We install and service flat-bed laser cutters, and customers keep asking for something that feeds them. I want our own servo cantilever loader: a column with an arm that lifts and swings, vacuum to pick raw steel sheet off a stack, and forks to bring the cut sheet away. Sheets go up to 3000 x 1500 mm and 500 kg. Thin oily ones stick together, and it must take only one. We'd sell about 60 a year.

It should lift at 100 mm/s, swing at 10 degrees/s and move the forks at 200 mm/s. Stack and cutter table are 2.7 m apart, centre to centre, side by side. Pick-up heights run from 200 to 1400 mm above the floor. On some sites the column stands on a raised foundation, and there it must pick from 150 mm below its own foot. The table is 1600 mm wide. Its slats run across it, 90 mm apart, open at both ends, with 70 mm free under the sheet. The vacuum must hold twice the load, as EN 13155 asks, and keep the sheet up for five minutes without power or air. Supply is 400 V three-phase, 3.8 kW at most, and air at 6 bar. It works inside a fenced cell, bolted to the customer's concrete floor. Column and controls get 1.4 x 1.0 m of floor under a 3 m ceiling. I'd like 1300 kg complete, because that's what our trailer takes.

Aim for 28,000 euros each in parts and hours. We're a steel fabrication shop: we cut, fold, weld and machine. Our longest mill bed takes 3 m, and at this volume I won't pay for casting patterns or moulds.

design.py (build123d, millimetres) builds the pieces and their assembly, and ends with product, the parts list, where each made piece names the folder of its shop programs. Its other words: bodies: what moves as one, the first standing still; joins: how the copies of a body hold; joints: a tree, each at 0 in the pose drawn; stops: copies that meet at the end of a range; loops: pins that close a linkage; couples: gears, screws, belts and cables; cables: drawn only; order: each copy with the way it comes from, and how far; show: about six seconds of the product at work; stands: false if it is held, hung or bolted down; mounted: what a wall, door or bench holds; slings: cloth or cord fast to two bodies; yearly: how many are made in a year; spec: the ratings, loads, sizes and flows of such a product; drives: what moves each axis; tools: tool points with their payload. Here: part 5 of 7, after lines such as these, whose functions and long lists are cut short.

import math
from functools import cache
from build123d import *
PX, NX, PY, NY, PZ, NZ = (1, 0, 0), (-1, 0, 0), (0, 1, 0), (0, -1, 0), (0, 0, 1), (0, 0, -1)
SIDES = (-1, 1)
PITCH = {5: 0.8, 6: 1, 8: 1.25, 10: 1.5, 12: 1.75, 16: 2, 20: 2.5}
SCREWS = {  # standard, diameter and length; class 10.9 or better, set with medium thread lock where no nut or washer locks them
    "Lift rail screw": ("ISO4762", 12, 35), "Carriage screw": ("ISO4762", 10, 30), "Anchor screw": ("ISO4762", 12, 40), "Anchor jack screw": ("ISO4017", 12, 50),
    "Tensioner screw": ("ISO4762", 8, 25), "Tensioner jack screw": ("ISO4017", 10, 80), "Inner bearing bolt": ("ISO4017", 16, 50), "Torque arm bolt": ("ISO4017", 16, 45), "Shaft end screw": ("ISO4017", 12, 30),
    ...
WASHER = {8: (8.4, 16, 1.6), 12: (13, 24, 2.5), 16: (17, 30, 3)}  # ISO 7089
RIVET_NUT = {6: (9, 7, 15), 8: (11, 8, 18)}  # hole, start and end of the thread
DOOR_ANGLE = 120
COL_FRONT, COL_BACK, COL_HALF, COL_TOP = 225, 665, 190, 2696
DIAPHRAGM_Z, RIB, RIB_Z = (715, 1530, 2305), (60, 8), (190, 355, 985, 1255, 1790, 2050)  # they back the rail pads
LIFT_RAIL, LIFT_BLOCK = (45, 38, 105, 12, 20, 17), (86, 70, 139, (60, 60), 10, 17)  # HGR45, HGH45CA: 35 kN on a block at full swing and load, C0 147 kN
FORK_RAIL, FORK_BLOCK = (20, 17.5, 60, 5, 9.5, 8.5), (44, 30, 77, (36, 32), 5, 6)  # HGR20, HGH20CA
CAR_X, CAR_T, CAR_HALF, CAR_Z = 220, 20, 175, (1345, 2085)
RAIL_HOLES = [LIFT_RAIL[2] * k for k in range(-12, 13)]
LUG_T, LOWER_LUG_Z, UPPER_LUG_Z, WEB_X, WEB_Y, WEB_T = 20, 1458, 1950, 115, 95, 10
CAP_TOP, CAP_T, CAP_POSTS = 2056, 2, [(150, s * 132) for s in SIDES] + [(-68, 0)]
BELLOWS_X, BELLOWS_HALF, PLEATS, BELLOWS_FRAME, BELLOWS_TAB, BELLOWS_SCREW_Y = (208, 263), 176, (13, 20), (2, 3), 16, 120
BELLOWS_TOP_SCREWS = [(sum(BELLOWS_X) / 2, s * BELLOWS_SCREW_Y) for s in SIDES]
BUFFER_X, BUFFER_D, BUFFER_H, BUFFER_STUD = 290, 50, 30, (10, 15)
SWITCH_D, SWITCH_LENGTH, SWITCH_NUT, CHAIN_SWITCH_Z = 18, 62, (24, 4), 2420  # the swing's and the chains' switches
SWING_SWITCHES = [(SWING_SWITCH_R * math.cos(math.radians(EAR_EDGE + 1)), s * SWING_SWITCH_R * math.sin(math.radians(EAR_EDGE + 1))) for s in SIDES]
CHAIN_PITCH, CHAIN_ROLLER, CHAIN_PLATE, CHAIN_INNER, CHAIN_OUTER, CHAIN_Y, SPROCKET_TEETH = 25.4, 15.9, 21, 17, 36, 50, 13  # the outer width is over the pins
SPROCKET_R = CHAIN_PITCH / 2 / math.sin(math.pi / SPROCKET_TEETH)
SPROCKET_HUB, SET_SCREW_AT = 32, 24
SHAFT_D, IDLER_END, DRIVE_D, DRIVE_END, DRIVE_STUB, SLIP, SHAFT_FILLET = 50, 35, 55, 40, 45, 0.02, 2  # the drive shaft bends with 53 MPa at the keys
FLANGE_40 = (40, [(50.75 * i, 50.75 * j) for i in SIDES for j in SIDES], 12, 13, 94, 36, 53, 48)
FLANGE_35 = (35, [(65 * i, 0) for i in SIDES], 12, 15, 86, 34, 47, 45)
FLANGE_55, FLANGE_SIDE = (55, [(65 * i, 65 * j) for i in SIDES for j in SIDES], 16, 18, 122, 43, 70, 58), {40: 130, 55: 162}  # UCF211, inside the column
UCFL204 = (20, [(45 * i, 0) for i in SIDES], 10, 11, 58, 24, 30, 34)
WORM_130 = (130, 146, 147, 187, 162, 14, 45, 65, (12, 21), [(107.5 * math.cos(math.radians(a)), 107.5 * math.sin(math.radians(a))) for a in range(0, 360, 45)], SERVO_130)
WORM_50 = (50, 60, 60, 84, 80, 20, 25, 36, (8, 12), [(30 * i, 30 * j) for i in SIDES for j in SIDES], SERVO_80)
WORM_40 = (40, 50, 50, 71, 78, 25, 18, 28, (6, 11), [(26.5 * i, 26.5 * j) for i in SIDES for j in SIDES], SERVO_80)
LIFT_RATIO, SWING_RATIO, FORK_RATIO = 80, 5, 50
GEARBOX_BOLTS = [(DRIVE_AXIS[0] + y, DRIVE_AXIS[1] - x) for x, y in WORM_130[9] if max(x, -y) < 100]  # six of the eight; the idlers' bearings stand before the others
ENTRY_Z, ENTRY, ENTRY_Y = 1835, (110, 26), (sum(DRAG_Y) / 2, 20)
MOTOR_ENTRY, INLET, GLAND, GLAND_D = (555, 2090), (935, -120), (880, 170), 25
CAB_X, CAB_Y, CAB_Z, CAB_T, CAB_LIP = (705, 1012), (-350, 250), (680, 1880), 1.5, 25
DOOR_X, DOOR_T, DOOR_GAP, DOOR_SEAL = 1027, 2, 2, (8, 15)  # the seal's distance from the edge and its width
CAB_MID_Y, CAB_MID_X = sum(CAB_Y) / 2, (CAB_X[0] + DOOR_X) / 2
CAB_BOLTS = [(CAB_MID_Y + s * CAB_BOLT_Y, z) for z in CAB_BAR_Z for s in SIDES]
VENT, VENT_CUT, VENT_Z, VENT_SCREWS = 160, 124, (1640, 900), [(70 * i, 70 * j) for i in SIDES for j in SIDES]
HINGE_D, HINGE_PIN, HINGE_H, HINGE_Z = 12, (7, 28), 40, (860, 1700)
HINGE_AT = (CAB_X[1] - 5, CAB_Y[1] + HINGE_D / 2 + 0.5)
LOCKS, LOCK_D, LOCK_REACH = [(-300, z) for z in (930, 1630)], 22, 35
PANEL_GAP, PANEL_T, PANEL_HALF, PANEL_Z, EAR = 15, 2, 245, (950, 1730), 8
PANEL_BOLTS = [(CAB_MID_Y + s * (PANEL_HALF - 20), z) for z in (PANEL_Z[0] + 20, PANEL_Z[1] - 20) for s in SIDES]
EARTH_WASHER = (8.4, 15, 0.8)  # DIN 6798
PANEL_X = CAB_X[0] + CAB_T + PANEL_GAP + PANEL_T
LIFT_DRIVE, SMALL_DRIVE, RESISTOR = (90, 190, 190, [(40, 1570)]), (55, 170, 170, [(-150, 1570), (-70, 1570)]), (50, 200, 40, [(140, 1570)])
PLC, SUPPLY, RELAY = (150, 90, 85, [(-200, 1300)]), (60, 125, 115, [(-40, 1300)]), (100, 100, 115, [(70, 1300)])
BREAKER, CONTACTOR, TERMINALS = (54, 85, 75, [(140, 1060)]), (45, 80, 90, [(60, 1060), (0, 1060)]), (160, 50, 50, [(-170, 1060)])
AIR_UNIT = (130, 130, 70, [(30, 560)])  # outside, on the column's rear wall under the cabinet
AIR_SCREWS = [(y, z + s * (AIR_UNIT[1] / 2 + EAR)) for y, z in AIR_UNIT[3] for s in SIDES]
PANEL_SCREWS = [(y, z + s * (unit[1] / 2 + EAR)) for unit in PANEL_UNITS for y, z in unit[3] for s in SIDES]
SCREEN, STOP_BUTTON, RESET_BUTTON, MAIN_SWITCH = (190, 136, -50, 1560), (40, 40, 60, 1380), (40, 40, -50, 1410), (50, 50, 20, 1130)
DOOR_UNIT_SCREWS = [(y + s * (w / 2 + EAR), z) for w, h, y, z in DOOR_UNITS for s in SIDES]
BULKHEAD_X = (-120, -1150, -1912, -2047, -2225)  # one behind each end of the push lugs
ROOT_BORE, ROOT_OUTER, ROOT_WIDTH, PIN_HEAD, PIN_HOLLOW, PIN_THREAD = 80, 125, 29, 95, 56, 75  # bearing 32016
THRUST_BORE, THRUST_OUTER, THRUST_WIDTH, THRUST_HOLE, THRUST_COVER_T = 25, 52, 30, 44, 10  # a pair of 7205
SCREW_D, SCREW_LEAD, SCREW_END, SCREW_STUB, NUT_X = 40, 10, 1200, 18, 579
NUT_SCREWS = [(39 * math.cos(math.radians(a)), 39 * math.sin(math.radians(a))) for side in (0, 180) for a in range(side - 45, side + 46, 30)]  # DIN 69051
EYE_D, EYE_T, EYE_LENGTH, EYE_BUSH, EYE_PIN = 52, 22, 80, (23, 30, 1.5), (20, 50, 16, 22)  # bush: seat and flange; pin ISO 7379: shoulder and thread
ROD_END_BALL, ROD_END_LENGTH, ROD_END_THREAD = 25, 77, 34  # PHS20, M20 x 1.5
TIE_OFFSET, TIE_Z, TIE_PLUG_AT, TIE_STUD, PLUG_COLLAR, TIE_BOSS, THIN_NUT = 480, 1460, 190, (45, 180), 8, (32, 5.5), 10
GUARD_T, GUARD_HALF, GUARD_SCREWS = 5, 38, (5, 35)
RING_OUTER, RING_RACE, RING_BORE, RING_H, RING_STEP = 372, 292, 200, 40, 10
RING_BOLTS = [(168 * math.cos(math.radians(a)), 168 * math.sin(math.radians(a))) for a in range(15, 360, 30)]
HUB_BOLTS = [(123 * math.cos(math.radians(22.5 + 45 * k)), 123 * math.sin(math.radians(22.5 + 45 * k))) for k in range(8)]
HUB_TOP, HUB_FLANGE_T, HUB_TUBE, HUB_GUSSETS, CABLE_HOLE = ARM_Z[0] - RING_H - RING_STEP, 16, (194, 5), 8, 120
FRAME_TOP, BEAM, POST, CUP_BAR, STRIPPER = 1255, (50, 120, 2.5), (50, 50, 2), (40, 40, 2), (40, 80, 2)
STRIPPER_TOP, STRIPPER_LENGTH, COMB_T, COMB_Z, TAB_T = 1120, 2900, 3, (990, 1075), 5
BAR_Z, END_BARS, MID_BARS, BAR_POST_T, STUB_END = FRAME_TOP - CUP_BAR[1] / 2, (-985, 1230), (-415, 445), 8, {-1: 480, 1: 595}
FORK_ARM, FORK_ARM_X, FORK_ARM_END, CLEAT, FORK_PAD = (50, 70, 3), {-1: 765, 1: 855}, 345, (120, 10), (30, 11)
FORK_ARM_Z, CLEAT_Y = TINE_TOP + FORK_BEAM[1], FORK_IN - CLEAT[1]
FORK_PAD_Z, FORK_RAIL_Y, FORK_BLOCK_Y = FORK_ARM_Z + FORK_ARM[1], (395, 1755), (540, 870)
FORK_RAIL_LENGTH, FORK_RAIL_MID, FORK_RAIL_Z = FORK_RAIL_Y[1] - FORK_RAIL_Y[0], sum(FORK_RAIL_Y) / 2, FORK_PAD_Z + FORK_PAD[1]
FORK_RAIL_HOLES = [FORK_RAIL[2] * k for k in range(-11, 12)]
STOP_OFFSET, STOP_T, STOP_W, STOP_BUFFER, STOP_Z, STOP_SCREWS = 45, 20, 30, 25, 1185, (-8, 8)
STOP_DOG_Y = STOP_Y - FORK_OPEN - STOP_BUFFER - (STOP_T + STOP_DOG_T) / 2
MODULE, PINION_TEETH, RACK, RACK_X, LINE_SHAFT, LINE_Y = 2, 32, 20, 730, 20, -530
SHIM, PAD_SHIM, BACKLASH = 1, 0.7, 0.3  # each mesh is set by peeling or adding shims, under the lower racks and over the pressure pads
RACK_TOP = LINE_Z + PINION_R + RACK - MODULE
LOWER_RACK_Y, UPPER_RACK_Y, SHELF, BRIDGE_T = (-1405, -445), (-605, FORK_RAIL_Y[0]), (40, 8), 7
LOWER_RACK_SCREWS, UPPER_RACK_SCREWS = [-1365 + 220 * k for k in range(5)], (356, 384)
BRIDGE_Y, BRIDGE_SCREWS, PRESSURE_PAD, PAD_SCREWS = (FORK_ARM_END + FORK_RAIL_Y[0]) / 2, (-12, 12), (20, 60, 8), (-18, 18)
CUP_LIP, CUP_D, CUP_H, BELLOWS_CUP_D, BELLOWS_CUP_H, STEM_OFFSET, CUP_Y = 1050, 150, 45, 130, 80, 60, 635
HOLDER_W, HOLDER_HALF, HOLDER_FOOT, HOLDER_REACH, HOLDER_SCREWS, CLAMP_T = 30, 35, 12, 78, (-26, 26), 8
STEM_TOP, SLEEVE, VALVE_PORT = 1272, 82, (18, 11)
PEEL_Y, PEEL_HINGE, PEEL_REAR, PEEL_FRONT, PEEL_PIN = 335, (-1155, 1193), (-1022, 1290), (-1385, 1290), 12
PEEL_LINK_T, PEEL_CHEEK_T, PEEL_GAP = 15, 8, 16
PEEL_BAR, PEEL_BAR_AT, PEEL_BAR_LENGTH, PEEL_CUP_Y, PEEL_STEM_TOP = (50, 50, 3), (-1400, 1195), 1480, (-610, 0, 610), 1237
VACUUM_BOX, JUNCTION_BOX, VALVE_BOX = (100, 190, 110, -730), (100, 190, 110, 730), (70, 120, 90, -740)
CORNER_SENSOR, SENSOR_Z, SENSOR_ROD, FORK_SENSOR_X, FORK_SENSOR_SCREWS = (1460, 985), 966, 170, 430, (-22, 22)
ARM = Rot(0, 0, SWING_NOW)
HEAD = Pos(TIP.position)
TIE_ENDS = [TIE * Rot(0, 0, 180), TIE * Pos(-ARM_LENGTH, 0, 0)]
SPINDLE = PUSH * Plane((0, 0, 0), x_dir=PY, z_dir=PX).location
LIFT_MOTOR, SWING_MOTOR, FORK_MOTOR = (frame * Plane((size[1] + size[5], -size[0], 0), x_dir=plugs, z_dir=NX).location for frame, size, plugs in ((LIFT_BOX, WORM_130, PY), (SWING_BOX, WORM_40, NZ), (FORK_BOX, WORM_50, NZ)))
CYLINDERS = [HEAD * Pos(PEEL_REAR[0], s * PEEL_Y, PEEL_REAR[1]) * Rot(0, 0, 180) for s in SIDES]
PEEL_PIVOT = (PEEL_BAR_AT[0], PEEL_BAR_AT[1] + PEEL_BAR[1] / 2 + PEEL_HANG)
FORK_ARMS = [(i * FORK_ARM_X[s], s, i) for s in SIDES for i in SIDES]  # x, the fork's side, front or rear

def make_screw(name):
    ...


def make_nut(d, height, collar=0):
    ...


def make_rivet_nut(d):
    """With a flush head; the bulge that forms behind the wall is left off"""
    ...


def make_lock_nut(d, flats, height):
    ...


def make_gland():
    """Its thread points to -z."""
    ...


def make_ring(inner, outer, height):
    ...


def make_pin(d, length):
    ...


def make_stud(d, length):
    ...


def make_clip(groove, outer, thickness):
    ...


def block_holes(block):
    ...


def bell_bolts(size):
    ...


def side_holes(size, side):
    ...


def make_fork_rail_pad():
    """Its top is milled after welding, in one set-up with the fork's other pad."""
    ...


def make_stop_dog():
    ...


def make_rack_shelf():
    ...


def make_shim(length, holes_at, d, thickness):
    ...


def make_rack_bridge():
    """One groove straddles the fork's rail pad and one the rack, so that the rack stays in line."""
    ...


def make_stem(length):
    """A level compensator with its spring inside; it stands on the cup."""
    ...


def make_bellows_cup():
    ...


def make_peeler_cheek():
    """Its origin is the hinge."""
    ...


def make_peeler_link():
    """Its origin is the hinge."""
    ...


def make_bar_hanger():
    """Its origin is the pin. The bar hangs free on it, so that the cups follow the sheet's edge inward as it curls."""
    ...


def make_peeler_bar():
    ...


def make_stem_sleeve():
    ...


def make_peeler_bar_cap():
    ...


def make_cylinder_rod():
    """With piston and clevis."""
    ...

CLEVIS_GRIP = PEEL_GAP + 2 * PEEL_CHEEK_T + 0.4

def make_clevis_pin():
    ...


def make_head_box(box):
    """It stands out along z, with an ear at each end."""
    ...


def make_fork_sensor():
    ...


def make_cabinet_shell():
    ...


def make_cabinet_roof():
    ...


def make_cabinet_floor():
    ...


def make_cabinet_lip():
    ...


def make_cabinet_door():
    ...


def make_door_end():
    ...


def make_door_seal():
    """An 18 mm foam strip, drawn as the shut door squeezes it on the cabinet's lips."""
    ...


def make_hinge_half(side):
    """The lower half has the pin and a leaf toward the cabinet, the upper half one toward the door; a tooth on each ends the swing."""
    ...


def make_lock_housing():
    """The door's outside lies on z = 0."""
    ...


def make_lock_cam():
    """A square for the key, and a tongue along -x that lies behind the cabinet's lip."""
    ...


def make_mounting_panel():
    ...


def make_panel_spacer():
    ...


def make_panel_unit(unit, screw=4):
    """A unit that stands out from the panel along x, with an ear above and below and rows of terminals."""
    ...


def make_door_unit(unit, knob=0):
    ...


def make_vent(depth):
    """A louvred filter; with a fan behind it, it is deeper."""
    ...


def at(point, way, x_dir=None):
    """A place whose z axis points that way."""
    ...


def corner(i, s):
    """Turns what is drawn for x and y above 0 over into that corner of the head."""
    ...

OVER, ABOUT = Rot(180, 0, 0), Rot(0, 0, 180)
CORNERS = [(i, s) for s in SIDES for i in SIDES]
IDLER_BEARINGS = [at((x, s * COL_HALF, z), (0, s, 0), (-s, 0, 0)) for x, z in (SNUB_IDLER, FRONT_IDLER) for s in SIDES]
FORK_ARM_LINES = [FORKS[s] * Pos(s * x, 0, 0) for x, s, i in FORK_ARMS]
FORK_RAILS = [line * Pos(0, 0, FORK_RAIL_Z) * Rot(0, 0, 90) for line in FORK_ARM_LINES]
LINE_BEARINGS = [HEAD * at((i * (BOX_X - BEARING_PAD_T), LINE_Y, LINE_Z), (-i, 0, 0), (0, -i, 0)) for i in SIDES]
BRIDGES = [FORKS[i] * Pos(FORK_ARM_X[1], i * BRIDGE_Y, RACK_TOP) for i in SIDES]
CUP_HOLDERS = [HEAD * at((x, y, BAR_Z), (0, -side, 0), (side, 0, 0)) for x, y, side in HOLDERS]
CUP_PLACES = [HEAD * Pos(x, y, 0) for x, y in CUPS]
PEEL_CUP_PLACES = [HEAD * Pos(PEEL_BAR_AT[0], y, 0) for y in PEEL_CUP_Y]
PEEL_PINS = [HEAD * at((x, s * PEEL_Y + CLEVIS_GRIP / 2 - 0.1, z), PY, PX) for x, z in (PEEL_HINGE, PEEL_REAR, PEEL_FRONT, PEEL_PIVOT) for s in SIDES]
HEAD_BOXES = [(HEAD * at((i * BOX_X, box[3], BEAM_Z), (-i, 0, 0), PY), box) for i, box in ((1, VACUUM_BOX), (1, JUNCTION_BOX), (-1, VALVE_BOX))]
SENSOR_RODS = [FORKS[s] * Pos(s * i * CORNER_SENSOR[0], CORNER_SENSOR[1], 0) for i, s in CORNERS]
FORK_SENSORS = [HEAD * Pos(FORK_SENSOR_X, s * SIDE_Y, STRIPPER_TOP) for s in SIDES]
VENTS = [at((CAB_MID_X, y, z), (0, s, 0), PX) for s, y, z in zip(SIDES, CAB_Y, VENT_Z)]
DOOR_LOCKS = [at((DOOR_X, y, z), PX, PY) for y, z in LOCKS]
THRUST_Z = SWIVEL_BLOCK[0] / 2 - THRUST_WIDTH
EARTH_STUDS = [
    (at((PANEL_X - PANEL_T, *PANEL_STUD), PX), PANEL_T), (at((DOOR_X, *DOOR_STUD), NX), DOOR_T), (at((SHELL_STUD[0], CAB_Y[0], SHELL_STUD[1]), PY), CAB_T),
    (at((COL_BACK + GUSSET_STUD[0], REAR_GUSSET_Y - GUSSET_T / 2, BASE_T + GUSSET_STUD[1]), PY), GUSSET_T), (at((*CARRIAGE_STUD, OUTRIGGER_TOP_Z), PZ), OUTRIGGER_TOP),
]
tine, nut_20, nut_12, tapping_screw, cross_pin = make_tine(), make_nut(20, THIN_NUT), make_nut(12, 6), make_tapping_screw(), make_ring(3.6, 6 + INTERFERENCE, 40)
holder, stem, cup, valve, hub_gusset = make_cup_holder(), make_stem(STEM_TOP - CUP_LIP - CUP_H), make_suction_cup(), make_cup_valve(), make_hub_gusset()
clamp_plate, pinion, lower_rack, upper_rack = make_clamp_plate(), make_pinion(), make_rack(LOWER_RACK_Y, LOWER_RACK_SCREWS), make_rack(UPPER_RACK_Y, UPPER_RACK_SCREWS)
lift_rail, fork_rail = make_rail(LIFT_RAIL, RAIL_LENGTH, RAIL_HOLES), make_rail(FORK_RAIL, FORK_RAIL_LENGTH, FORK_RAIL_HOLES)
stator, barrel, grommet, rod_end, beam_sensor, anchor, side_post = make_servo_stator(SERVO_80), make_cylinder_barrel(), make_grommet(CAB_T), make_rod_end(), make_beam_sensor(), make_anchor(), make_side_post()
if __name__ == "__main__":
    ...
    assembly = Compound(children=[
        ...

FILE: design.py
        *[line * Pos(0, FORK_RAIL_MID, FORK_PAD_Z) * make_fork_rail_pad() for line in FORK_ARM_LINES],  # Fork rail pad
        *[HEAD * at((x + i * FORK_ARM[0] / 2, s * STOP_DOG_Y, STOP_Z), PZ, (i, 0, 0)) * make_stop_dog() for x, s, i in FORK_ARMS],  # Stop dog
        *[rail * Pos(FORK_RAIL_MID, 0, 0) * fork_rail for rail in FORK_RAILS],  # Fork rail
        *[rail * Pos(FORK_RAIL_MID + y, 0, FORK_RAIL[1] - FORK_RAIL[5]) * make_screw("Fork rail screw") for rail in FORK_RAILS for y in FORK_RAIL_HOLES[::2]],  # Fork rail screw
        *[corner(i, 1) * Pos(RACK_X, 0, i * (FORK_ARM_Z - SHELF[1] / 2)) * make_rack_shelf() for i in SIDES],  # Rack shelf
        *[HEAD * Pos(i * RACK_X, y, FORK_ARM_Z) * make_shim(60, [0], 6, SHIM) for i in SIDES for y in LOWER_RACK_SCREWS],  # Rack shim
        *[HEAD * Pos(i * RACK_X, 0, FORK_ARM_Z + SHIM) * lower_rack for i in SIDES],  # Lower rack
        *[HEAD * Pos(i * RACK_X, 0, RACK_TOP) * Rot(0, 180, 0) * upper_rack for i in SIDES],  # Upper rack
        *[HEAD * at((i * RACK_X, y, FORK_ARM_Z - SHELF[1]), NZ) * make_screw("Rack screw") for i in SIDES for y in LOWER_RACK_SCREWS],  # Rack screw
        *[HEAD * Pos(i * RACK_X, y, RACK_TOP + BRIDGE_T) * make_screw("Rack screw") for i in SIDES for y in UPPER_RACK_SCREWS],  # Rack screw
        *[place * make_rack_bridge() for place in BRIDGES],  # Rack bridge
        *[HEAD * Pos(i * FORK_ARM_X[1], BRIDGE_Y + y, RACK_TOP + BRIDGE_T) * make_screw("Bridge screw") for i in SIDES for y in BRIDGE_SCREWS],  # Bridge screw

        *[place * holder for place in CUP_HOLDERS],  # Cup holder
        *[place * Pos(-CUP_BAR[0] / 2 - CLAMP_T, 0, 0) * clamp_plate for place in CUP_HOLDERS],  # Clamp plate
        *[place * at((CUP_BAR[0] / 2 + HOLDER_FOOT, y, 0), PX) * make_screw("Holder screw") for y in HOLDER_SCREWS for place in CUP_HOLDERS],  # Holder screw
        *[place * Pos(0, 0, CUP_LIP + CUP_H) * stem for place in CUP_PLACES],  # Cup stem
        *[place * Pos(0, 0, BAR_Z + HOLDER_W / 2) * nut_20 for place in CUP_PLACES],  # Stem nut
        *[place * Pos(0, 0, CUP_LIP) * cup for place in CUP_PLACES],  # Suction cup
        *[place * Pos(0, 0, STEM_TOP) * valve for place in CUP_PLACES],  # Cup valve
        *[HEAD * Pos(PEEL_HINGE[0], s * PEEL_Y + k * (PEEL_GAP + PEEL_CHEEK_T) / 2, PEEL_HINGE[1]) * make_peeler_cheek() for k, s in CORNERS],  # Peeler cheek
        *[HEAD * Pos(PEEL_HINGE[0], s * PEEL_Y, PEEL_HINGE[1]) * make_peeler_link() for s in SIDES],  # Peeler link
        HEAD * Pos(PEEL_BAR_AT[0], 0, PEEL_BAR_AT[1]) * make_peeler_bar(),  # Peeler bar-1
        *[HEAD * Pos(PEEL_PIVOT[0], s * PEEL_Y + k * (PEEL_GAP + PEEL_CHEEK_T) / 2, PEEL_PIVOT[1]) * make_bar_hanger() for k, s in CORNERS],  # Bar hanger
        *[place * Pos(0, 0, PEEL_BAR_AT[1] - PEEL_BAR[1] / 2) * make_stem_sleeve() for place in PEEL_CUP_PLACES],  # Stem sleeve
        *[HEAD * at((PEEL_BAR_AT[0], s * PEEL_BAR_LENGTH / 2, PEEL_BAR_AT[1]), (0, s, 0), PX) * make_peeler_bar_cap() for s in SIDES],  # Peeler bar cap
        *[place * Pos(0, 0, CUP_LIP + BELLOWS_CUP_H) * make_stem(PEEL_STEM_TOP - CUP_LIP - BELLOWS_CUP_H) for place in PEEL_CUP_PLACES],  # Peeler stem
        *[place * at((0, 0, PEEL_BAR_AT[1] + s * PEEL_BAR[1] / 2), (0, 0, s)) * nut_20 for s in SIDES for place in PEEL_CUP_PLACES],  # Peeler stem nut
        *[place * Pos(0, 0, CUP_LIP) * make_bellows_cup() for place in PEEL_CUP_PLACES],  # Bellows cup
        *[place * Pos(0, 0, PEEL_STEM_TOP) * valve for place in PEEL_CUP_PLACES],  # Cup valve
        *[place * at((0, VALVE_PORT[0] - 12, z + VALVE_PORT[1]), PY) * make_pin(8.2, 22) for place, z in [*[(cup, STEM_TOP) for cup in CUP_PLACES[2::3]], (PEEL_CUP_PLACES[2], PEEL_STEM_TOP)]],  # Blanking plug
        *[place * barrel for place in CYLINDERS],  # Cylinder barrel
        *[place * make_cylinder_rod() for place in CYLINDERS],  # Cylinder rod
        *[place * make_clevis_pin() for place in PEEL_PINS],  # Clevis pin
        *[place * Pos(0, 0, -CLEVIS_GRIP - 1.125) * make_clip(9, 18.5, 1.1) for place in PEEL_PINS],  # E-clip
        HEAD_BOXES[0][0] * make_head_box(VACUUM_BOX),  # Vacuum generator-1
        HEAD_BOXES[1][0] * make_head_box(JUNCTION_BOX),  # Junction box-1
        HEAD_BOXES[2][0] * make_head_box(VALVE_BOX),  # Peeler valve-1
        *[place * Pos(s * (box[1] / 2 + EAR), 0, 4) * make_screw("Box screw") for place, box in HEAD_BOXES for s in SIDES],  # Box screw
        *[place * Pos(s * (box[1] / 2 + EAR), 0, 0) * make_rivet_nut(6) for place, box in HEAD_BOXES for s in SIDES],  # Box rivet nut
        *[rod * Pos(0, 0, SENSOR_Z + 8 + SENSOR_ROD) * make_stud(12, SENSOR_ROD) for rod in SENSOR_RODS],  # Sensor rod
        *[rod * Pos(0, 0, z) * nut_12 for z in (STRIPPER_TOP - 6, STRIPPER_TOP + TAB_T) for rod in SENSOR_RODS],  # Sensor nut
        *[rod * Pos(0, 0, SENSOR_Z) * beam_sensor for rod in SENSOR_RODS],  # Beam sensor
        *[place * make_fork_sensor() for place in FORK_SENSORS],  # Fork sensor
        *[place * Pos(x, 0, 3) * tapping_screw for place in FORK_SENSORS for x in FORK_SENSOR_SCREWS],  # Fork sensor screw

        Pos() * make_cabinet_shell(),  # Cabinet shell-1
        Pos(0, 0, CAB_Z[0]) * make_cabinet_floor(),  # Cabinet floor-1
        Pos(0, 0, CAB_Z[1] - CAB_T) * make_cabinet_roof(),  # Cabinet roof-1
        *[Pos(CAB_X[1] - CAB_T / 2, CAB_Y[0] + CAB_LIP, z) * Rot(0, 0, 90) * make_cabinet_lip() for z in (CAB_Z[0] + CAB_T, CAB_Z[1] - CAB_LIP)],  # Cabinet lip
        Pos() * make_cabinet_door(),  # Cabinet door-1
        *[Pos(0, 0, z) * make_door_end() for z in (CAB_Z[0], CAB_Z[1] - DOOR_T)],  # Door end
        Pos(DOOR_X - DOOR_T, CAB_MID_Y, sum(CAB_Z) / 2) * make_door_seal(),  # Door seal-1
        *[Pos(*HINGE_AT, z) * make_hinge_half(-1) for z in HINGE_Z],  # Hinge pin half
        *[Pos(*HINGE_AT, z) * make_hinge_half(1) for z in HINGE_Z],  # Hinge socket half
        *[place * make_lock_housing() for place in DOOR_LOCKS],  # Lock housing
        *[place * make_lock_cam() for place in DOOR_LOCKS],  # Lock cam
        *[place * make_lock_nut(LOCK_D, 27, 5) for place in DOOR_LOCKS],  # Lock ring
        at((*GLAND, CAB_Z[0]), NZ) * make_gland(),  # Mains gland-1
        Pos(*GLAND, CAB_Z[0] + CAB_T) * make_lock_nut(GLAND_D, 32, 6),  # Gland nut-1
        *[at((CAB_X[0], y, ENTRY_Z), PX, PY) * grommet for y in ENTRY_Y],  # Cabinet grommet
        at((*INLET, CAB_Z[0]), PZ, PY) * grommet,  # Cabinet grommet-3
        VENTS[0] * make_vent(20),  # Outlet filter-1
        VENTS[1] * make_vent(60),  # Filter fan-1
        *[vent * Pos(x, y, 6) * tapping_screw for vent in VENTS for x, y in VENT_SCREWS],  # Vent screw
        Pos(PANEL_X - PANEL_T, 0, 0) * make_mounting_panel(),  # Mounting panel-1
        *[place * OVER * make_screw("Earth stud") for place, plate in EARTH_STUDS],  # Earth stud
        *[place * Pos(0, 0, plate) * make_ring(*EARTH_WASHER) for place, plate in EARTH_STUDS],  # Earth washer
        *[place * Pos(0, 0, plate + EARTH_WASHER[2]) * make_nut(8, 6.8) for place, plate in EARTH_STUDS],  # Earth nut
        *[at((CAB_X[0] + CAB_T, y, z), PX) * make_panel_spacer() for y, z in PANEL_BOLTS],  # Panel spacer
        *[at((PANEL_X, y, z), PX) * make_screw("Panel bolt") for y, z in PANEL_BOLTS],  # Panel bolt
        *[at((CAB_X[0] + CAB_T, y, z), PX) * make_ring(*WASHER[8]) for y, z in CAB_BOLTS],  # Cabinet washer
        *[at((CAB_X[0] + CAB_T + WASHER[8][2], y, z), PX) * make_screw("Cabinet bolt") for y, z in CAB_BOLTS],  # Cabinet bolt
        *[Pos(PANEL_X, y, z) * make_panel_unit(LIFT_DRIVE) for y, z in LIFT_DRIVE[3]],  # Lift servo drive
        *[Pos(PANEL_X, y, z) * make_panel_unit(SMALL_DRIVE) for y, z in SMALL_DRIVE[3]],  # Servo drive
        *[Pos(PANEL_X, y, z) * make_panel_unit(RESISTOR) for y, z in RESISTOR[3]],  # Braking resistor
        *[Pos(PANEL_X, y, z) * make_panel_unit(PLC) for y, z in PLC[3]],  # PLC
        *[Pos(PANEL_X, y, z) * make_panel_unit(SUPPLY) for y, z in SUPPLY[3]],  # Power supply
        *[Pos(PANEL_X, y, z) * make_panel_unit(RELAY) for y, z in RELAY[3]],  # Safety relay
        *[Pos(PANEL_X, y, z) * make_panel_unit(BREAKER) for y, z in BREAKER[3]],  # Circuit breaker
        *[Pos(PANEL_X, y, z) * make_panel_unit(CONTACTOR) for y, z in CONTACTOR[3]],  # Contactor
        *[Pos(PANEL_X, y, z) * make_panel_unit(TERMINALS) for y, z in TERMINALS[3]],  # Terminal block
        *[Pos(COL_BACK, y, z) * make_panel_unit(AIR_UNIT, 6) for y, z in AIR_UNIT[3]],  # Air service unit
        *[at((COL_BACK, y, z), PX) * make_rivet_nut(6) for y, z in AIR_SCREWS],  # Air unit rivet nut
        *[at((COL_BACK + 3, y, z), PX) * make_screw("Air unit screw") for y, z in AIR_SCREWS],  # Air unit screw
        *[at((PANEL_X + 3, y, z), PX) * tapping_screw for y, z in PANEL_SCREWS],  # Panel screw
        Pos(DOOR_X, *SCREEN[2:]) * make_door_unit(SCREEN),  # Touch screen-1
        Pos(DOOR_X, *STOP_BUTTON[2:]) * make_door_unit(STOP_BUTTON, 40),  # Stop button-1
        Pos(DOOR_X, *RESET_BUTTON[2:]) * make_door_unit(RESET_BUTTON, 24),  # Reset button-1
        Pos(DOOR_X, *MAIN_SWITCH[2:]) * make_door_unit(MAIN_SWITCH, 46),  # Main switch-1
        *[at((DOOR_X + 5, y, z), PX) * tapping_screw for y, z in DOOR_UNIT_SCREWS],  # Door unit screw
    ])


# Pieces

ORANGE, BLACK, GREY, BLUE, DARK = "#e2561b paint", "#26272a paint", "#d5d6da paint", "#2f3a63 paint", "#1b1b1d plastic"
S235, S355, DC01, C45 = "mild steel S235", "structural steel S355", "steel DC01", "steel C45"
MADE = [
    (S235, BLACK, ["Base plate", "Front wall", "Rear wall", "Motor side wall", "Hand hole wall", "Gearbox plate", "Bearing plate", "Diaphragm", "Wall rib", "Head tube", "Backing bar", "Foot gusset",
                   "Stepped gusset", "Rear gusset", "Lower stop", "Stop post", "Service post", "Post socket", "Upper stop", "Cabinet bar", "Drag chain foot", "Top plate", "Tensioner plate", "Tensioner cheek", "Tensioner lug", "Wall lug",
                   "Torque arm", "Torque boss", "End washer"]),
    (S355, BLACK, ["Rail pad", "Mirrored rail pad", "Head pad", "Chain anchor"]),
    ("aluminium 6063-T6", BLACK, ["Bellows guide"]),
    (DC01, BLACK, ["Hand hole cover"]),
    (S355, ORANGE, ["Carriage plate", "Lower lug", "Upper lug", "Carriage web", "Carriage face", "Striker", "Jack lug", "Stop ear", "Push eye",
                    "Outrigger foot", "Outrigger tube", "Outrigger web", "Outrigger top", "Lower swivel pin", "Root housing",
                    "Arm web", "Bottom flange", "Top flange", "Tip plate", "Push lug", "Nut housing", "Push tube", "Push plug", "Tie tube", "Tie plug", "Tie boss", "Hub flange", "Swivel block", "Motor guard", "Front bar",
                    "Fork beam", "Fork arm", "Fork cleat", "Tine", "Stripper tube", "Front cross beam", "Rear cross beam", "Long beam"]),
    (S235, ORANGE, ["Upper striker", "Switch dog", "Swing stop", "Cap post", "Drag chain post", "Bulkhead", "Tip gusset", "Nose plate", "Hood rim", "Thrust cover", "Hub tube", "Hub gusset", "Hub plate", "Hub pad",
                    "Middle beam", "Brace", "Side chord", "Side post", "Stripper comb", "Sensor tab", "Bar post", "Rear bar", "Middle bar", "Short stub", "Long stub", "Narrow corner plate",
                    "Mirrored narrow plate", "Wide corner plate", "Mirrored wide plate", "Corner gusset", "Bearing pad", "Fork gearbox bracket", "Stop tab", "Fork beam cap", "Fork gusset", "Fork rail pad", "Stop dog", "Rack shelf",
                    "Stem sleeve", "Peeler cheek", "Peeler link", "Bar hanger", "Clamp plate", "Peeler bar", "Peeler bar cap"]),
    (DC01, ORANGE, ["Cap skirt", "Cap lid", "Arm cover", "Hood side", "Hood front", "Hood rear", "Hood lid"]),
    (DC01, GREY, ["Cable tray", "Cabinet shell", "Cabinet floor", "Cabinet roof", "Cabinet lip", "Cabinet door", "Door end"]),
    (S235, GREY, ["Panel spacer"]),
    ("galvanised steel DX51D", "zinc steel", ["Mounting panel"]),
    (C45, "steel", ["Line shaft", "Tensioner axle", "Root spacer", "Upper swivel pin"]),
    ("alloy steel 42CrMo4", "steel", ["Root pin", "Drive shaft", "Idler shaft"]),  # from quenched and tempered bar
    (S235, "zinc steel", ["Idler spacer"]),
    ("aluminium 6061-T6", ORANGE, ["Cup holder", "Rack bridge"]),
    ("phosphor bronze", "bronze", ["Pressure pad", "Guide ring"]),
    (S355, ORANGE, ["Root tube"]),
]


def bought(name, material="steel", finish="steel", grams=None, threads=(), **more):
    return {"bought": name, "material": material, "finish": finish, **({"grams": grams} if grams else {}), **({"threads": list(threads)} if threads else {}), **more}


def tapped(d, depth, starts, way, pitch=None, male=False):
    return [{"male": male, "d": d, "pitch": pitch or PITCH[d], "from": list(p), "to": list(Vector(p) + Vector(way) * depth)} for p in starts]


def threaded(d, length, start, way, pitch=None):
    return tapped(d, length, [start], way, pitch, True)


def set_screw_thread(d, inner, outer, z):
    return tapped(d, (outer - inner) / 2, [(0, inner / 2, z)], PY)


def worm_gearbox(name, axis, size, material, finish, grams, guard=()):
    threads = tapped(size[10][5], 14, bell_bolts(size), NX) + tapped(6, 12, [(x, size[2], 0) for x in guard], NY)
    threads += [thread for side in SIDES for thread in tapped(*size[8], side_holes(size, side), (0, 0, -side))]
    return {f"{axis} gearbox case": bought(name, material, finish, grams[0], threads), f"{axis} worm wheel": bought(name, grams=grams[1]), f"{axis} worm": bought(name, grams=grams[2])}


def rivet_nut(d):
    _, start, end = RIVET_NUT[d]
    return bought(f"rivet nut M{d} with flush head", finish="zinc steel", threads=tapped(d, end - start, [(0, 0, -start)], NZ))


def flange_bearing(name, piece, unit, grams):
    return {f"{piece} bearing housing": bought(name, "cast iron", "#3a3d42 paint", grams), f"{piece} bearing insert": bought(name, threads=set_screw_thread(6, unit[0], unit[6], unit[7] - 5))}


def stem_threads(length):
    return threaded(12, 10, (0, 0, 0), NZ, 1) + threaded(20, SLEEVE, (0, 0, length), NZ, 1.5) + threaded(10, 6, (0, 0, length), PZ, 1)


LIFT_SERVO, SMALL_SERVO = "servo motor 130 flange 400 V 2.3 kW 15 N m with 24 V brake and absolute encoder", "servo motor 80 flange 400 V 600 W 1.9 N m with 24 V brake and absolute encoder"
FOOT_SPROCKET, ROD_END, SLEWING_RING = "idler sprocket 16B 13 teeth with ball bearing", "rod end bearing PHS20, M20 x 1.5", "slewing ring bearing 200 x 372 x 50, sealed"
ROOT_BEARING, THRUST_BEARING = "tapered roller bearing 32016", "pair of angular contact bearings 7205, sealed"
BALL_SCREW, AIR_CYLINDER = "ball screw 40 x 10 with nut", "air cylinder 50 x 25 with eye and clevis"
DOOR_HINGE, DOOR_LOCK = f"weld-on lift-off hinge 12 x 84, opening {DOOR_ANGLE} degrees", "quarter-turn cam lock M22 x 1.5 with square key and detent"
PIECES = {name: {"folder": name.lower().replace(" ", "_"), "material": material, "finish": finish} for material, finish, names in MADE for name in names}
PIECES["Upper lug"]["threads"] = tapped(SWITCH_D, LUG_T, [(x, y, 0) for x, y in SWING_SWITCHES], PZ, 1)
PIECES |= {name: {"bought": f"{standard} M{d}x{length}"} for name, (standard, d, length) in SCREWS.items()}
PIECES["Hub bolt"]["finish"] = "blackened steel"
PIECES |= {name: {"bought": "ISO4035 M20x1.5"} for name in ("Rod end nut", "Tie plug nut", "Stem nut", "Peeler stem nut")}
PIECES |= {name: {"bought": "TAPPING 4.2x13"} for name in ("Vent screw", "Panel screw", "Door unit screw", "Fork sensor screw")}
PIECES |= {
    "Push nut": {"bought": "ISO7040 M16"}, "Inner bearing nut": {"bought": "ISO4032 M16"}, "Anchor jack nut": {"bought": "ISO4035 M12"},
    "Sensor nut": {"bought": "ISO4035 M12"},
    "Sensor rod": {"bought": f"ROD M12x{SENSOR_ROD}", "finish": "zinc steel"},  # class 8.8
    "Tensioner washer": {"bought": "ISO7089 M8"}, "Cabinet washer": {"bought": "ISO7089 M8"}, "Anchor washer": {"bought": "ISO7089 M12"}, "Torque arm washer": {"bought": "ISO7089 M16"},
    "Cabinet rivet nut": rivet_nut(8), "Box rivet nut": rivet_nut(6), "Air unit rivet nut": rivet_nut(6),
    "Mains gland": bought("cable gland M25 x 1.5 with strain relief", "PA6", DARK, threads=threaded(GLAND_D, 10, (0, 0, 0), NZ, 1.5)),
    "Gland nut": bought("lock nut M25 x 1.5", "PA6", DARK, threads=tapped(GLAND_D, 6, [(0, 0, 0)], PZ, 1.5)),
    "Switch nut": bought("lock nut M18 x 1", "brass CW617N", threads=tapped(SWITCH_D, SWITCH_NUT[1], [(0, 0, 0)], PZ, 1)),
    "Hub lock washer": bought("lock washer DIN 127 for M16", finish="blackened steel"),
    "Earth nut": {"bought": "ISO4032 M8"},
    "Earth washer": bought("toothed lock washer DIN 6798 for M8", finish="zinc steel"),
    "Push bolt": bought("shoulder screw ISO 7379 20 x 50, M16, class 12.9", "alloy steel 42CrMo4", threads=threaded(*EYE_PIN[2:], (0, 0, -EYE_PIN[1]), NZ)),
    "Eye bush": bought("flanged plain bearing bush 20 x 23 x 11.5, self-lubricating", "phosphor bronze", "bronze"),
    "Torque bush": bought("rubber-metal bush 16 x 32 x 20", finish="blackened steel", grams=60),
    "Rack shim": bought("laminated shim 20 x 60 x 1, one hole", "stainless steel 304"), "Pad shim": bought("laminated shim 20 x 60, peeled to 0.7, two holes", "stainless steel 304"),
    "Hinge pin half": bought(f"pin half of a {DOOR_HINGE}", S235, GREY), "Hinge socket half": bought(f"socket half of a {DOOR_HINGE}", S235, GREY),
    "Lock housing": bought(DOOR_LOCK, "zinc", "chrome", threads=threaded(LOCK_D, 6 + DOOR_T, (0, 0, 6), NZ, 1.5)), "Lock cam": bought(DOOR_LOCK, finish="zinc steel"),
    "Lock ring": bought("lock nut M22 x 1.5", "brass CW617N", "chrome", threads=tapped(LOCK_D, 5, [(0, 0, 0)], PZ, 1.5)),
    "Door seal": bought("self-adhesive EPDM foam strip 15 x 18", "foam", "black rubber"),
    "Cross pin": bought("spring pin ISO 8752 6 x 40", "spring steel", "blackened steel"),
    "E-clip": {"bought": "DIN6799 9"},
    "Floor anchor": bought("resin anchor M24 with washer and nut", finish="zinc steel"),
    "Sprocket key": bought("parallel key DIN 6885 16 x 10 x 50"),
    "Gearbox key": bought("parallel key DIN 6885 14 x 9 x 125"),
    "Root nut": bought("self-locking shaft nut KMK15", threads=tapped(PIN_THREAD, 14, [(0, 0, 0)], PZ, 2)),
    "Thrust nut": bought("self-locking shaft nut KMK5", threads=tapped(THRUST_BORE, 9, [(0, 0, 0)], PZ, 1.5)),
    "Tie stud": bought("threaded rod M20 x 1.5, 180 long", finish="zinc steel", threads=threaded(20, TIE_STUD[1], (0, 0, 0), PZ, 1.5)),
    "Clevis pin": bought("clevis pin 12 x 37 with groove", finish="zinc steel"),
    "Lift rail": bought("profile rail HGR45, 2600 long", finish="blackened steel", grams=27070),
    "Lift block": bought("linear bearing block HGH45CA", grams=2730, threads=tapped(LIFT_BLOCK[4], LIFT_BLOCK[5], block_holes(LIFT_BLOCK), NZ)),
    "Fork rail": bought("profile rail HGR20, 1360 long", finish="blackened steel", grams=3000),
    "Fork block": bought("linear bearing block HGH20CA", grams=300, threads=tapped(FORK_BLOCK[4], FORK_BLOCK[5], block_holes(FORK_BLOCK), NZ)),
    "Lift buffer": bought("rubber buffer 50 x 30, M10", "rubber", "black rubber", threads=threaded(*BUFFER_STUD, (0, 0, 0), NZ)),
    "Swing buffer": bought("polyurethane buffer 50 x 40, M10", "rubber", "black rubber", threads=threaded(*BUFFER_STUD, (0, 0, 0), NZ)),
    "Fork buffer": bought("rubber buffer 25 x 25, M6", "rubber", "black rubber", threads=threaded(6, 10, (0, 0, 0), NZ)),
    "Column grommet": bought("slot grommet 110 x 26 for 5 mm", "rubber", "black rubber"),
    "Cabinet grommet": bought("slot grommet 110 x 26 for 1.5 mm", "rubber", "black rubber"),
    "Bar grommet": bought("round grommet 25 for 3 mm", "rubber", "black rubber"),
    "Wall grommet": bought("round grommet 25 for 5 mm", "rubber", "black rubber"),
    "Upper bellows": bought("pleated way cover 350 wide, 20 pleats 55 deep, with end frames", "fabric", "#222326 plastic", 1500,
                            tapped(5, BELLOWS_FRAME[1], [(x, y, COL_TOP - CAR_Z[1]) for x, y in BELLOWS_TOP_SCREWS], NZ)),
    "Lower bellows": bought("pleated way cover 350 wide, 13 pleats 55 deep, with end frames and spring return", "fabric", "#222326 plastic", 1400, flexible=True),
    "Drag chain": bought("drag chain 40 x 100, radius 140", "PA6", DARK, 2600, flexible=True),
    "Lift chain": bought("roller chain 16B-1, 177 links and two connecting links, one of a matched pair", finish="blackened steel", grams=12400),
    "Drive sprocket": bought("sprocket 16B 13 teeth, bore 55 with keyway under a roller seat", threads=set_screw_thread(8, 2 * 31.7, 2 * SPROCKET_R - CHAIN_PLATE, SET_SCREW_AT)),

    "Idler sprocket": bought("sprocket 16B 13 teeth, bore 50", threads=set_screw_thread(8, SHAFT_D, 2 * SPROCKET_R - CHAIN_PLATE, SET_SCREW_AT)),
    "Foot sprocket": bought(FOOT_SPROCKET, finish="blackened steel"), "Foot sprocket bearing": bought(FOOT_SPROCKET),
    **flange_bearing("flange bearing 35, two bolts M12 at 130", "Idler", FLANGE_35, 850),
    **flange_bearing("flange bearing 40, four bolts M12 at 101.5", "Drive", FLANGE_40, 1450),
    **flange_bearing("flange bearing UCF211", "Inner", FLANGE_55, 2500),
    **flange_bearing("flange bearing UCFL204", "Line", UCFL204, 360),
    **worm_gearbox(f"worm gearbox size 130, ratio {LIFT_RATIO}, 840 N m", "Lift", WORM_130, "cast iron", BLUE, (33000, 11000, 4000)),
    **worm_gearbox(f"worm gearbox size 40, ratio {SWING_RATIO}", "Swing", WORM_40, "aluminium A380", BLACK, (1500, 500, 300), GUARD_SCREWS),
    **worm_gearbox(f"worm gearbox size 50, ratio {FORK_RATIO}, with long double shaft", "Fork", WORM_50, "aluminium A380", BLACK, (2300, 2000, 450)),
    "Lift motor stator": bought(LIFT_SERVO, finish="#6c6e73 paint", grams=9500), "Lift motor rotor": bought(LIFT_SERVO, grams=3000),
    "Motor stator": bought(SMALL_SERVO, finish=BLACK, grams=2400), "Motor rotor": bought(SMALL_SERVO, grams=800),
    "Root bearing cone": bought(ROOT_BEARING, grams=850), "Root bearing cup": bought(ROOT_BEARING, grams=420),
    "Root seal": bought("lip seal 95 x 125 x 12", "rubber NBR", "black rubber"),
    "Inner seal": bought("lip seal 80 x 110 x 10", "rubber NBR", "black rubber"),
    "Swivel bush": bought("plain bearing bush 20 x 23 x 15", "phosphor bronze", "bronze"),
    "Thrust bearing outer ring": bought(THRUST_BEARING, grams=160), "Thrust bearing inner ring": bought(THRUST_BEARING, grams=110),
    "Ball screw": bought(BALL_SCREW, grams=10800, threads=threaded(THRUST_BORE, THRUST_Z + 8, (0, 0, -8), PZ, 1.5) + tapped(10, 24, [(0, 0, SCREW_END)], NZ)), "Ball nut": bought(BALL_SCREW, grams=1700),
    "Rod end": bought(ROD_END, finish="zinc steel", threads=tapped(20, ROD_END_THREAD, [(ROD_END_LENGTH, 0, 0)], NX, 1.5)), "Rod end ball": bought(ROD_END),
    "Slewing outer ring": bought(SLEWING_RING, finish=ORANGE, threads=tapped(16, RING_H, [(x, y, RING_STEP) for x, y in RING_BOLTS], PZ)), "Slewing inner ring": bought(SLEWING_RING, finish=ORANGE),
    "Coupling": bought("jaw coupling 25 to 20, with cross holes", finish="blackened steel", grams=650),
    "Pinion": bought(f"spur gear module {MODULE}, {PINION_TEETH} teeth, with hub", finish="blackened steel"),
    "Lower rack": bought(f"gear rack module {MODULE}, 20 x 20 x 960, tapped, painted but for its flanks", finish=ORANGE, threads=tapped(6, 13.5, [(0, y, 0) for y in LOWER_RACK_SCREWS], PZ)),
    "Upper rack": bought(f"gear rack module {MODULE}, 20 x 20 x 1000, tapped", finish="blackened steel", threads=tapped(6, 13.5, [(0, y, 0) for y in UPPER_RACK_SCREWS], PZ)),
    "Cup stem": bought("level compensator M20 x 1.5, stroke 50", finish="chrome", threads=stem_threads(STEM_TOP - CUP_LIP - CUP_H)),
    "Peeler stem": bought("level compensator M20 x 1.5, stroke 20", finish="chrome", threads=stem_threads(PEEL_STEM_TOP - CUP_LIP - BELLOWS_CUP_H)),
    "Suction cup": bought("flat suction cup 150 with threaded plate", "rubber NBR", "black rubber", 420, tapped(12, 23, [(0, 0, CUP_H)], NZ, 1)),
    "Bellows cup": bought("bellows suction cup 130 with threaded plate", "rubber NBR", "black rubber", 480, tapped(12, 24, [(0, 0, BELLOWS_CUP_H)], NZ, 1)),
    "Cup valve": bought("ball valve M10 x 1 with push-in tee 8 mm", "brass CW617N", DARK, 70, tapped(10, 7, [(0, 0, 0)], PZ, 1)),
    "Blanking plug": bought("push-in blanking plug 8 mm", "PA6", DARK),
    "Cylinder barrel": bought(AIR_CYLINDER, "aluminium 6063-T6", "#8f9196 paint", 950), "Cylinder rod": bought(AIR_CYLINDER, finish="chrome", grams=600),
    "Vacuum generator": bought("vacuum generator of two zones, each with ejector, check valve, reservoir, 24 V 2 W valves and vacuum switch", "aluminium 6061-T6", DARK, 2800),
    "Junction box": bought("sensor junction box, 16 inputs and 4 outputs, 24 V", "ABS", DARK, 700),
    "Peeler valve": bought("5/2 solenoid valve 24 V 2 W in a box", "aluminium 6061-T6", DARK, 600),
    "Beam sensor": bought("through-beam sensor M18, 24 V 0.5 W, with clamp", "stainless steel 304", "steel", 160, tapped(12, 14, [(0, 0, 22)], NZ)),
    "Fork sensor": bought("diffuse optical sensor 24 V 0.5 W", "ABS", DARK, 50),
    "Limit switch": bought("flat inductive limit switch 28 x 56 x 8, 7 mm, normally closed, 24 V 0.3 W", "zinc", DARK, 60),
    "Oil hole plug": bought("snap-in hole plug 20 for 3 mm", "PA6", DARK),
    "Swing switch": bought("inductive proximity switch M18, 5 mm, normally closed, 24 V 0.3 W", "brass CW617N", "steel", 70, threaded(SWITCH_D, SWITCH_LENGTH - 14, (0, 0, 0), NZ, 1)),
    "Chain switch": bought("slack chain switch M18 with sprung shoe, 30 N, 24 V", "brass CW617N", "steel", 110, threaded(SWITCH_D, SWITCH_LENGTH - 14, (0, 0, 0), NZ, 1)),
    "Outlet filter": bought("cabinet outlet filter 160", "ABS", DARK, 200),
    "Filter fan": bought("filter fan 160, 24 V 8 W", "ABS", DARK, 600),
    "Lift servo drive": bought("servo drive 400 V 3 kW, 9 A, 27 A peak, with safe torque off", "ABS", DARK, 2800),
    "Servo drive": bought("servo drive 400 V 750 W, 2.5 A, 7.5 A peak, with safe torque off", "ABS", DARK, 1500),
    "Braking resistor": bought("braking resistor 40 ohm 1 kW with thermostat", "aluminium 6063-T6", "aluminium", 900),
    "PLC": bought("PLC 24 V 10 W, 24 inputs, 16 outputs, EtherCAT", "ABS", "#55585e plastic", 600),
    "Power supply": bought("power supply 400 V to 24 V 10 A, fused", "aluminium 5052-H32", "aluminium", 1000),
    "Safety relay": bought("safety relay 24 V 5 W, two channels, monitored reset, seven safety contacts of 6 A and one signal contact", "ABS", "#d9b818 plastic", 600),
    "Circuit breaker": bought("circuit breaker 400 V 3 x 16 A", "ABS", "white plastic", 350),
    "Contactor": bought("contactor 400 V 25 A with mirror contact, coil 24 V 5 W", "ABS", "#55585e plastic", 500),
    "Terminal block": bought("terminal blocks with earth bar", "PA6", "#8f9196 plastic", 350),
    "Air service unit": bought("air filter with drain, regulator and dump valve 24 V 2 W", "aluminium A380", "aluminium", 900),
    "Touch screen": bought("touch screen 7 inch 24 V 8 W", "ABS", DARK, 600),
    "Stop button": bought("emergency stop button with two contacts", "ABS", "#c0281e plastic", 90),
    "Reset button": bought("push button with one contact", "ABS", "#2f62b8 plastic", 50),
    "Main switch": bought("main switch 400 V 3 x 25 A", "ABS", "#c0281e plastic", 180),
}


# Order of assembly


def n(name, count=1, batch=0):
    """The names of a batch of copies."""
    return [f"{name}-{count * batch + k + 1}" for k in range(count)]


def pick(name, *numbers):
    return [f"{name}-{k}" for k in numbers]


def heading(frame, way):
    return [round(v, 6) for v in (frame * Pos(*way)).position - frame.position]


def put(copies, way=None, travel=200, frame=Pos()):
    return {"put": copies, "from": heading(frame, way), "travel": travel} if way else {"put": copies}


def thread_in(copies, *moves):
    return {"put": copies, "path": [list(move) for move in moves]}


def group(name, *steps):
    return {"group": name, "steps": list(steps)}


def members(*steps):
    return [copy for step in steps for copy in (members(*step["steps"]) if "group" in step else step["put"]) if not copy.startswith("@")]


def both_sides(copies, way, travel=200, frame=Pos()):
    """The first half of the copies comes from the side opposite to that way, the second from that way."""
    half = len(copies) // 2
    return [put(copies[:half], tuple(-v for v in way), travel, frame), put(copies[half:], way, travel, frame)]


def earth_stud(k):
    place = EARTH_STUDS[k][0]
    return [put(n("Earth stud", 1, k), NZ, 30, place), put(n("Earth washer", 1, k), PZ, 25, place), put(n("Earth nut", 1, k), PZ, 25, place)]


def set_screws(name, places, first=0):
    return [put(n(name, 1, first + k), PY, 30, place) for k, place in enumerate(places)]


FOOT_GUSSETS = n("Stepped gusset") + n("Foot gusset", 3)
RAIL_PADS, NARROW_PLATES, WIDE_PLATES = n("Mirrored rail pad") + n("Rail pad"), n("Narrow corner plate") + n("Mirrored narrow plate"), n("Mirrored wide plate") + n("Wide corner plate")
COLUMN_STEPS = [  # the weldments are machined and painted before anything is screwed to them
    put(n("Base plate")), put(n("Front wall"), PZ), put(RAIL_PADS + n("Lower stop") + n("Upper stop") + n("Wall lug", 2), NX), put(n("Head pad", 2), NX), put(n("Motor side wall"), NY),
    put(n("Diaphragm", 3) + n("Wall rib", len(RIB_Z)) + n("Head tube") + n("Backing bar", 2), PX, 400),
    put(n("Hand hole wall") + n("Post socket"), PY), put(n("Gearbox plate"), NY), put(n("Bearing plate"), PY), put(n("Rear wall"), PX), *both_sides(FOOT_GUSSETS, PY, 300),
    put(n("Rear gusset", 2), PX), put(n("Cabinet bar", 2), PX), put(n("Drag chain foot") + n("Torque boss"), NY), put(n("Cabinet rivet nut", 4) + n("Air unit rivet nut", 2), PX, 30), *earth_stud(3), put(n("Floor anchor", 8), PZ, 80),
    put(n("Lift rail", 2), NX), put(n("Lift rail screw", 2 * len(RAIL_HOLES)), NX, 120), put(n("Lift block", 2), PZ, 1400), put(n("Lift block", 2, 1), PZ, 800),
    thread_in(n("Lift buffer", 1, 1), (0, 0, -20), (-100, 0, 0)), put(n("Chain switch", 2), NX), thread_in(n("Switch nut", 2), (110, 0, 0), (0, 0, 400)),
    put(n("Limit switch", 2), NY), put(n("Limit switch screw", 4), NY, 30),
    put(n("Column grommet") + n("Wall grommet"), PX, 60), put(n("Column grommet", 1, 1) + pick("Wall grommet", 2, 3), NY, 60), put(n("Air service unit"), PX), put(n("Air unit screw", 2), PX, 30),
]
LIFT_DRIVE_STEPS = [
    put(n("Idler sprocket", 2), PZ, 400), put(n("Idler shaft"), PY, 500), put(n("Idler set screw", 2), PZ, 400),
    thread_in(n("Idler sprocket", 2, 1), (95, 0, 0), (0, 0, 300)), put(n("Idler shaft", 1, 1), PY, 500), thread_in(n("Idler set screw", 2, 1), (0, 0, 45), (95, 0, 0), (0, 0, 200)),
    thread_in(n("Inner bearing housing") + n("Inner bearing insert"), (0, 30, 0), (0, 0, 300)), put(n("Inner bearing bolt", 4), NY, 60), put(n("Inner bearing nut", 4), PY, 30), put(n("Drive sprocket", 2), PZ, 300),
    group("drive shaft", put(n("Drive shaft")), put(n("Sprocket key", 2), PZ, 30)), put(["@drive shaft"], PY, 700), put(n("Key set screw", 2) + n("Gearbox key"), PZ),
    *[put(n("Idler bearing housing", 1, k) + n("Idler bearing insert", 1, k), PZ, 80, place) for k, place in enumerate(IDLER_BEARINGS)],
    put(n("Drive bearing housing") + n("Drive bearing insert"), PY, 80),
    put(pick("Bearing bolt", 1, 2, 5, 6), NY, 60), put(pick("Bearing bolt", 3, 4, *range(7, 13)), PY, 60),
    thread_in(pick("Bearing set screw", 1, 3), (0, 0, 20), (0, -100, 0)), thread_in(pick("Bearing set screw", 2, 4, 5), (0, 0, 20), (0, 100, 0)), put(pick("Bearing set screw", 6), PZ),
    group("lift gearbox", put(n("Lift gearbox case") + n("Lift worm wheel") + n("Lift worm")), put(n("Torque arm"), PY), put(n("Lift gearbox bolt", len(GEARBOX_BOLTS)), PY, 40), put(n("Torque bush"), NY, 40)),
    put(["@lift gearbox"], NY), put(n("End washer") + n("Torque arm washer"), NY, 40), put(n("Shaft end screw") + n("Torque arm bolt"), NY, 60),
    put(n("Lift motor stator") + n("Lift motor rotor"), NZ, 100), put(n("Lift motor screw", 4), NZ, 260),
    group("tensioner", put(n("Tensioner plate")), put(n("Tensioner cheek", 2), PX), put(n("Tensioner lug", 2), NX),
          put(n("Foot sprocket") + n("Foot sprocket bearing"), PX), put(n("Foot sprocket", 1, 1) + n("Foot sprocket bearing", 1, 1), PX), put(n("Idler spacer"), PX),
          put(n("Tensioner axle"), PY), put(n("Axle set screw", 2), PX, 30)),
    put(["@tensioner"], NX, 300), put(n("Tensioner washer", 4), NX, 120), put(n("Tensioner screw", 4), NX, 120), put(n("Tensioner jack screw", 2), NZ, 100),
    thread_in(n("Stop post"), (0, 0, 45), (-200, 0, 0)), thread_in(n("Service post"), (0, 0, 45), (0, 200, 0)), put(n("Post set screw"), PY, 30), put(n("Bellows guide", 2), NX), *both_sides(n("Guide screw", 8), PY, 40),
]
CARRIAGE = group(
    "carriage", put(n("Carriage plate")), put(n("Lower lug"), NX), put(n("Carriage web", 2), NX), put(n("Upper lug"), NX), put(n("Carriage face") + n("Swing stop", 2) + n("Switch dog"), NX),
    put(n("Striker") + n("Upper striker") + n("Jack lug", 2), PX), put(n("Cap post", len(CAP_POSTS)), PZ),
    put(n("Outrigger foot"), NY), put(n("Outrigger web"), NY), put(n("Outrigger tube"), NY), put(n("Lower swivel pin"), PZ), put(n("Outrigger top"), NY), put(n("Drag chain post"), NY),
    put(n("Tie boss"), NZ, 40), *earth_stud(4), put(n("Lift buffer"), NZ, 40), put(n("Swing buffer", 2), NX, 40),
    put(n("Chain anchor", 2), PX), put(n("Anchor washer", 4), NX, 30), put(n("Anchor screw", 4), NX, 60), put(n("Anchor jack nut", 2), PZ, 30), put(n("Anchor jack screw", 2), PZ, 60))
ROOT_BOSS = group("root boss", put(n("Root tube")), *both_sides(n("Root housing", 2), PZ))
ARM_BOX = group(
    "arm", put(n("Arm web")), put(n("Bottom flange"), PY, 300, ARM), put(n("Bulkhead", len(BULKHEAD_X)), PY, 300, ARM), put(n("Top flange"), PZ), put(n("Arm web", 1, 1), PY, 200, ARM),
    put(n("Tip plate"), NZ), put(n("Nose plate"), NX, 100, ARM), put(n("Tip gusset", 4), PZ, 300), put(n("Push lug", 2), NY, 100, ARM),
    *both_sides(n("Stop ear", 2), PY, 100, ARM), ROOT_BOSS, put(["@root boss"], PZ, 500),
    *both_sides(n("Inner seal", 2), PZ, 80), *[put(n("Root bearing cup", 1, k) + n("Root bearing cone", 1, k), way, 80) for k, way in enumerate((NZ, PZ))], *both_sides(n("Root seal", 2), PZ, 40), put(n("Root spacer"), NZ, 60))
ACTUATOR = group(
    "actuator", put(n("Ball screw") + n("Ball nut")), put(n("Guide ring"), PZ, 40, SPINDLE), put(n("Guide ring screw"), PZ, 60, SPINDLE),
    group("push tube", put(n("Nut housing")), put(n("Push tube"), PZ, 100, SPINDLE), put(n("Push plug"), PZ, 100, SPINDLE), put(n("Push eye"), PZ, 100, SPINDLE), *both_sides(n("Eye bush", 2), PZ, 20)),
    put(["@push tube"], PZ, 750, SPINDLE), put(n("Ball nut screw", len(NUT_SCREWS)), NZ, 750, SPINDLE),
    put(n("Thrust cover"), NZ, 200, SPINDLE), put(n("Thrust bearing outer ring") + n("Thrust bearing inner ring"), NZ, 200, SPINDLE),
    put(n("Thrust nut"), NZ, 200, SPINDLE), put(n("Swivel block"), NZ, 200, SPINDLE), put(n("Thrust cover screw", 4), PZ, 40, SPINDLE), *both_sides(n("Swivel bush", 2), PZ, 40),
    put(n("Swing gearbox case") + n("Swing worm wheel") + n("Swing worm"), NZ, 120, SPINDLE), put(n("Swing gearbox screw", 4), PZ, 120, SPINDLE),
    put(n("Motor stator") + n("Motor rotor"), NZ, 60, SWING_MOTOR), put(n("Motor screw", 4), NZ, 50, SWING_MOTOR))
TIE_ROD = group("tie rod", put(n("Tie tube")), *[put(copies, NX, 200, end) for k, end in enumerate(TIE_ENDS) for copies in (
    n("Tie plug", 1, k), n("Tie stud", 1, k), n("Tie plug nut", 1, k), n("Rod end nut", 1, k), n("Rod end", 1, k) + n("Rod end ball", 1, k))])
HUB = group(
    "hub", put(n("Hub plate")), put(n("Hub tube"), PZ), put(n("Hub gusset", HUB_GUSSETS), PZ), put(n("Hub flange"), PZ), put(n("Tie boss", 1, 1), PZ, 40),
    put(n("Slewing outer ring") + n("Slewing inner ring"), PZ), put(n("Inner ring screw", len(HUB_BOLTS)), PZ, 80))
FRAME_STEPS = [
    put(n("Front cross beam")), put(n("Long beam", 2), PZ), put(n("Rear cross beam"), PX), put(n("Brace", 2) + n("Middle bar", 2), PZ), put(n("Middle beam") + n("Short stub", 2) + n("Long stub", 2), PZ),
    put(n("Side chord", 2), PZ), put(n("Side post", 6), NZ), put(n("Stripper tube", 2), NZ), *both_sides(n("Stripper comb", 2), PY), put(n("Sensor tab", 4) + n("Bar post", 4), PZ, 300),
    group("front bar", put(n("Front bar")), *both_sides(pick("Peeler cheek", 2, 3), PY, 700), *both_sides(pick("Peeler cheek", 1, 4), PY, 700)), put(["@front bar"], PZ), put(n("Rear bar"), PZ),
    put(n("Hub pad", 4) + NARROW_PLATES + WIDE_PLATES, PZ), put(n("Corner gusset", 4), NZ, 300), put(n("Bearing pad", 2), NZ, 300), put(n("Fork gearbox bracket"), PZ),
]
FORK_DRIVE_STEPS = [
    thread_in(n("Fork gearbox case") + n("Fork worm wheel") + n("Fork worm"), (-150, 0, 0), (0, 0, 300)), put(n("Fork gearbox screw", 4), PX, 40),
    put(n("Motor stator", 1, 1) + n("Motor rotor", 1, 1), PZ, 60), put(n("Motor screw", 4, 1), PZ, 50),
    *[thread_in(n("Coupling", 1, k), (60 * i, 0, 0), (0, 0, 200)) for k, i in enumerate(SIDES)],
    *[put(n("Line bearing housing", 1, k) + n("Line bearing insert", 1, k), PZ, 60, place) for k, place in enumerate(LINE_BEARINGS)], *both_sides(n("Line bearing bolt", 4), NX, 40),
    *both_sides(n("Line shaft", 2), PX, 700), *both_sides(n("Pinion", 2), PX), put(n("Cross pin", 6), NY, 60), *set_screws("Line set screw", LINE_BEARINGS),
    put(n("Fork block", 8), NZ, 60), put(n("Fork block screw", 32), PZ, 40),
]
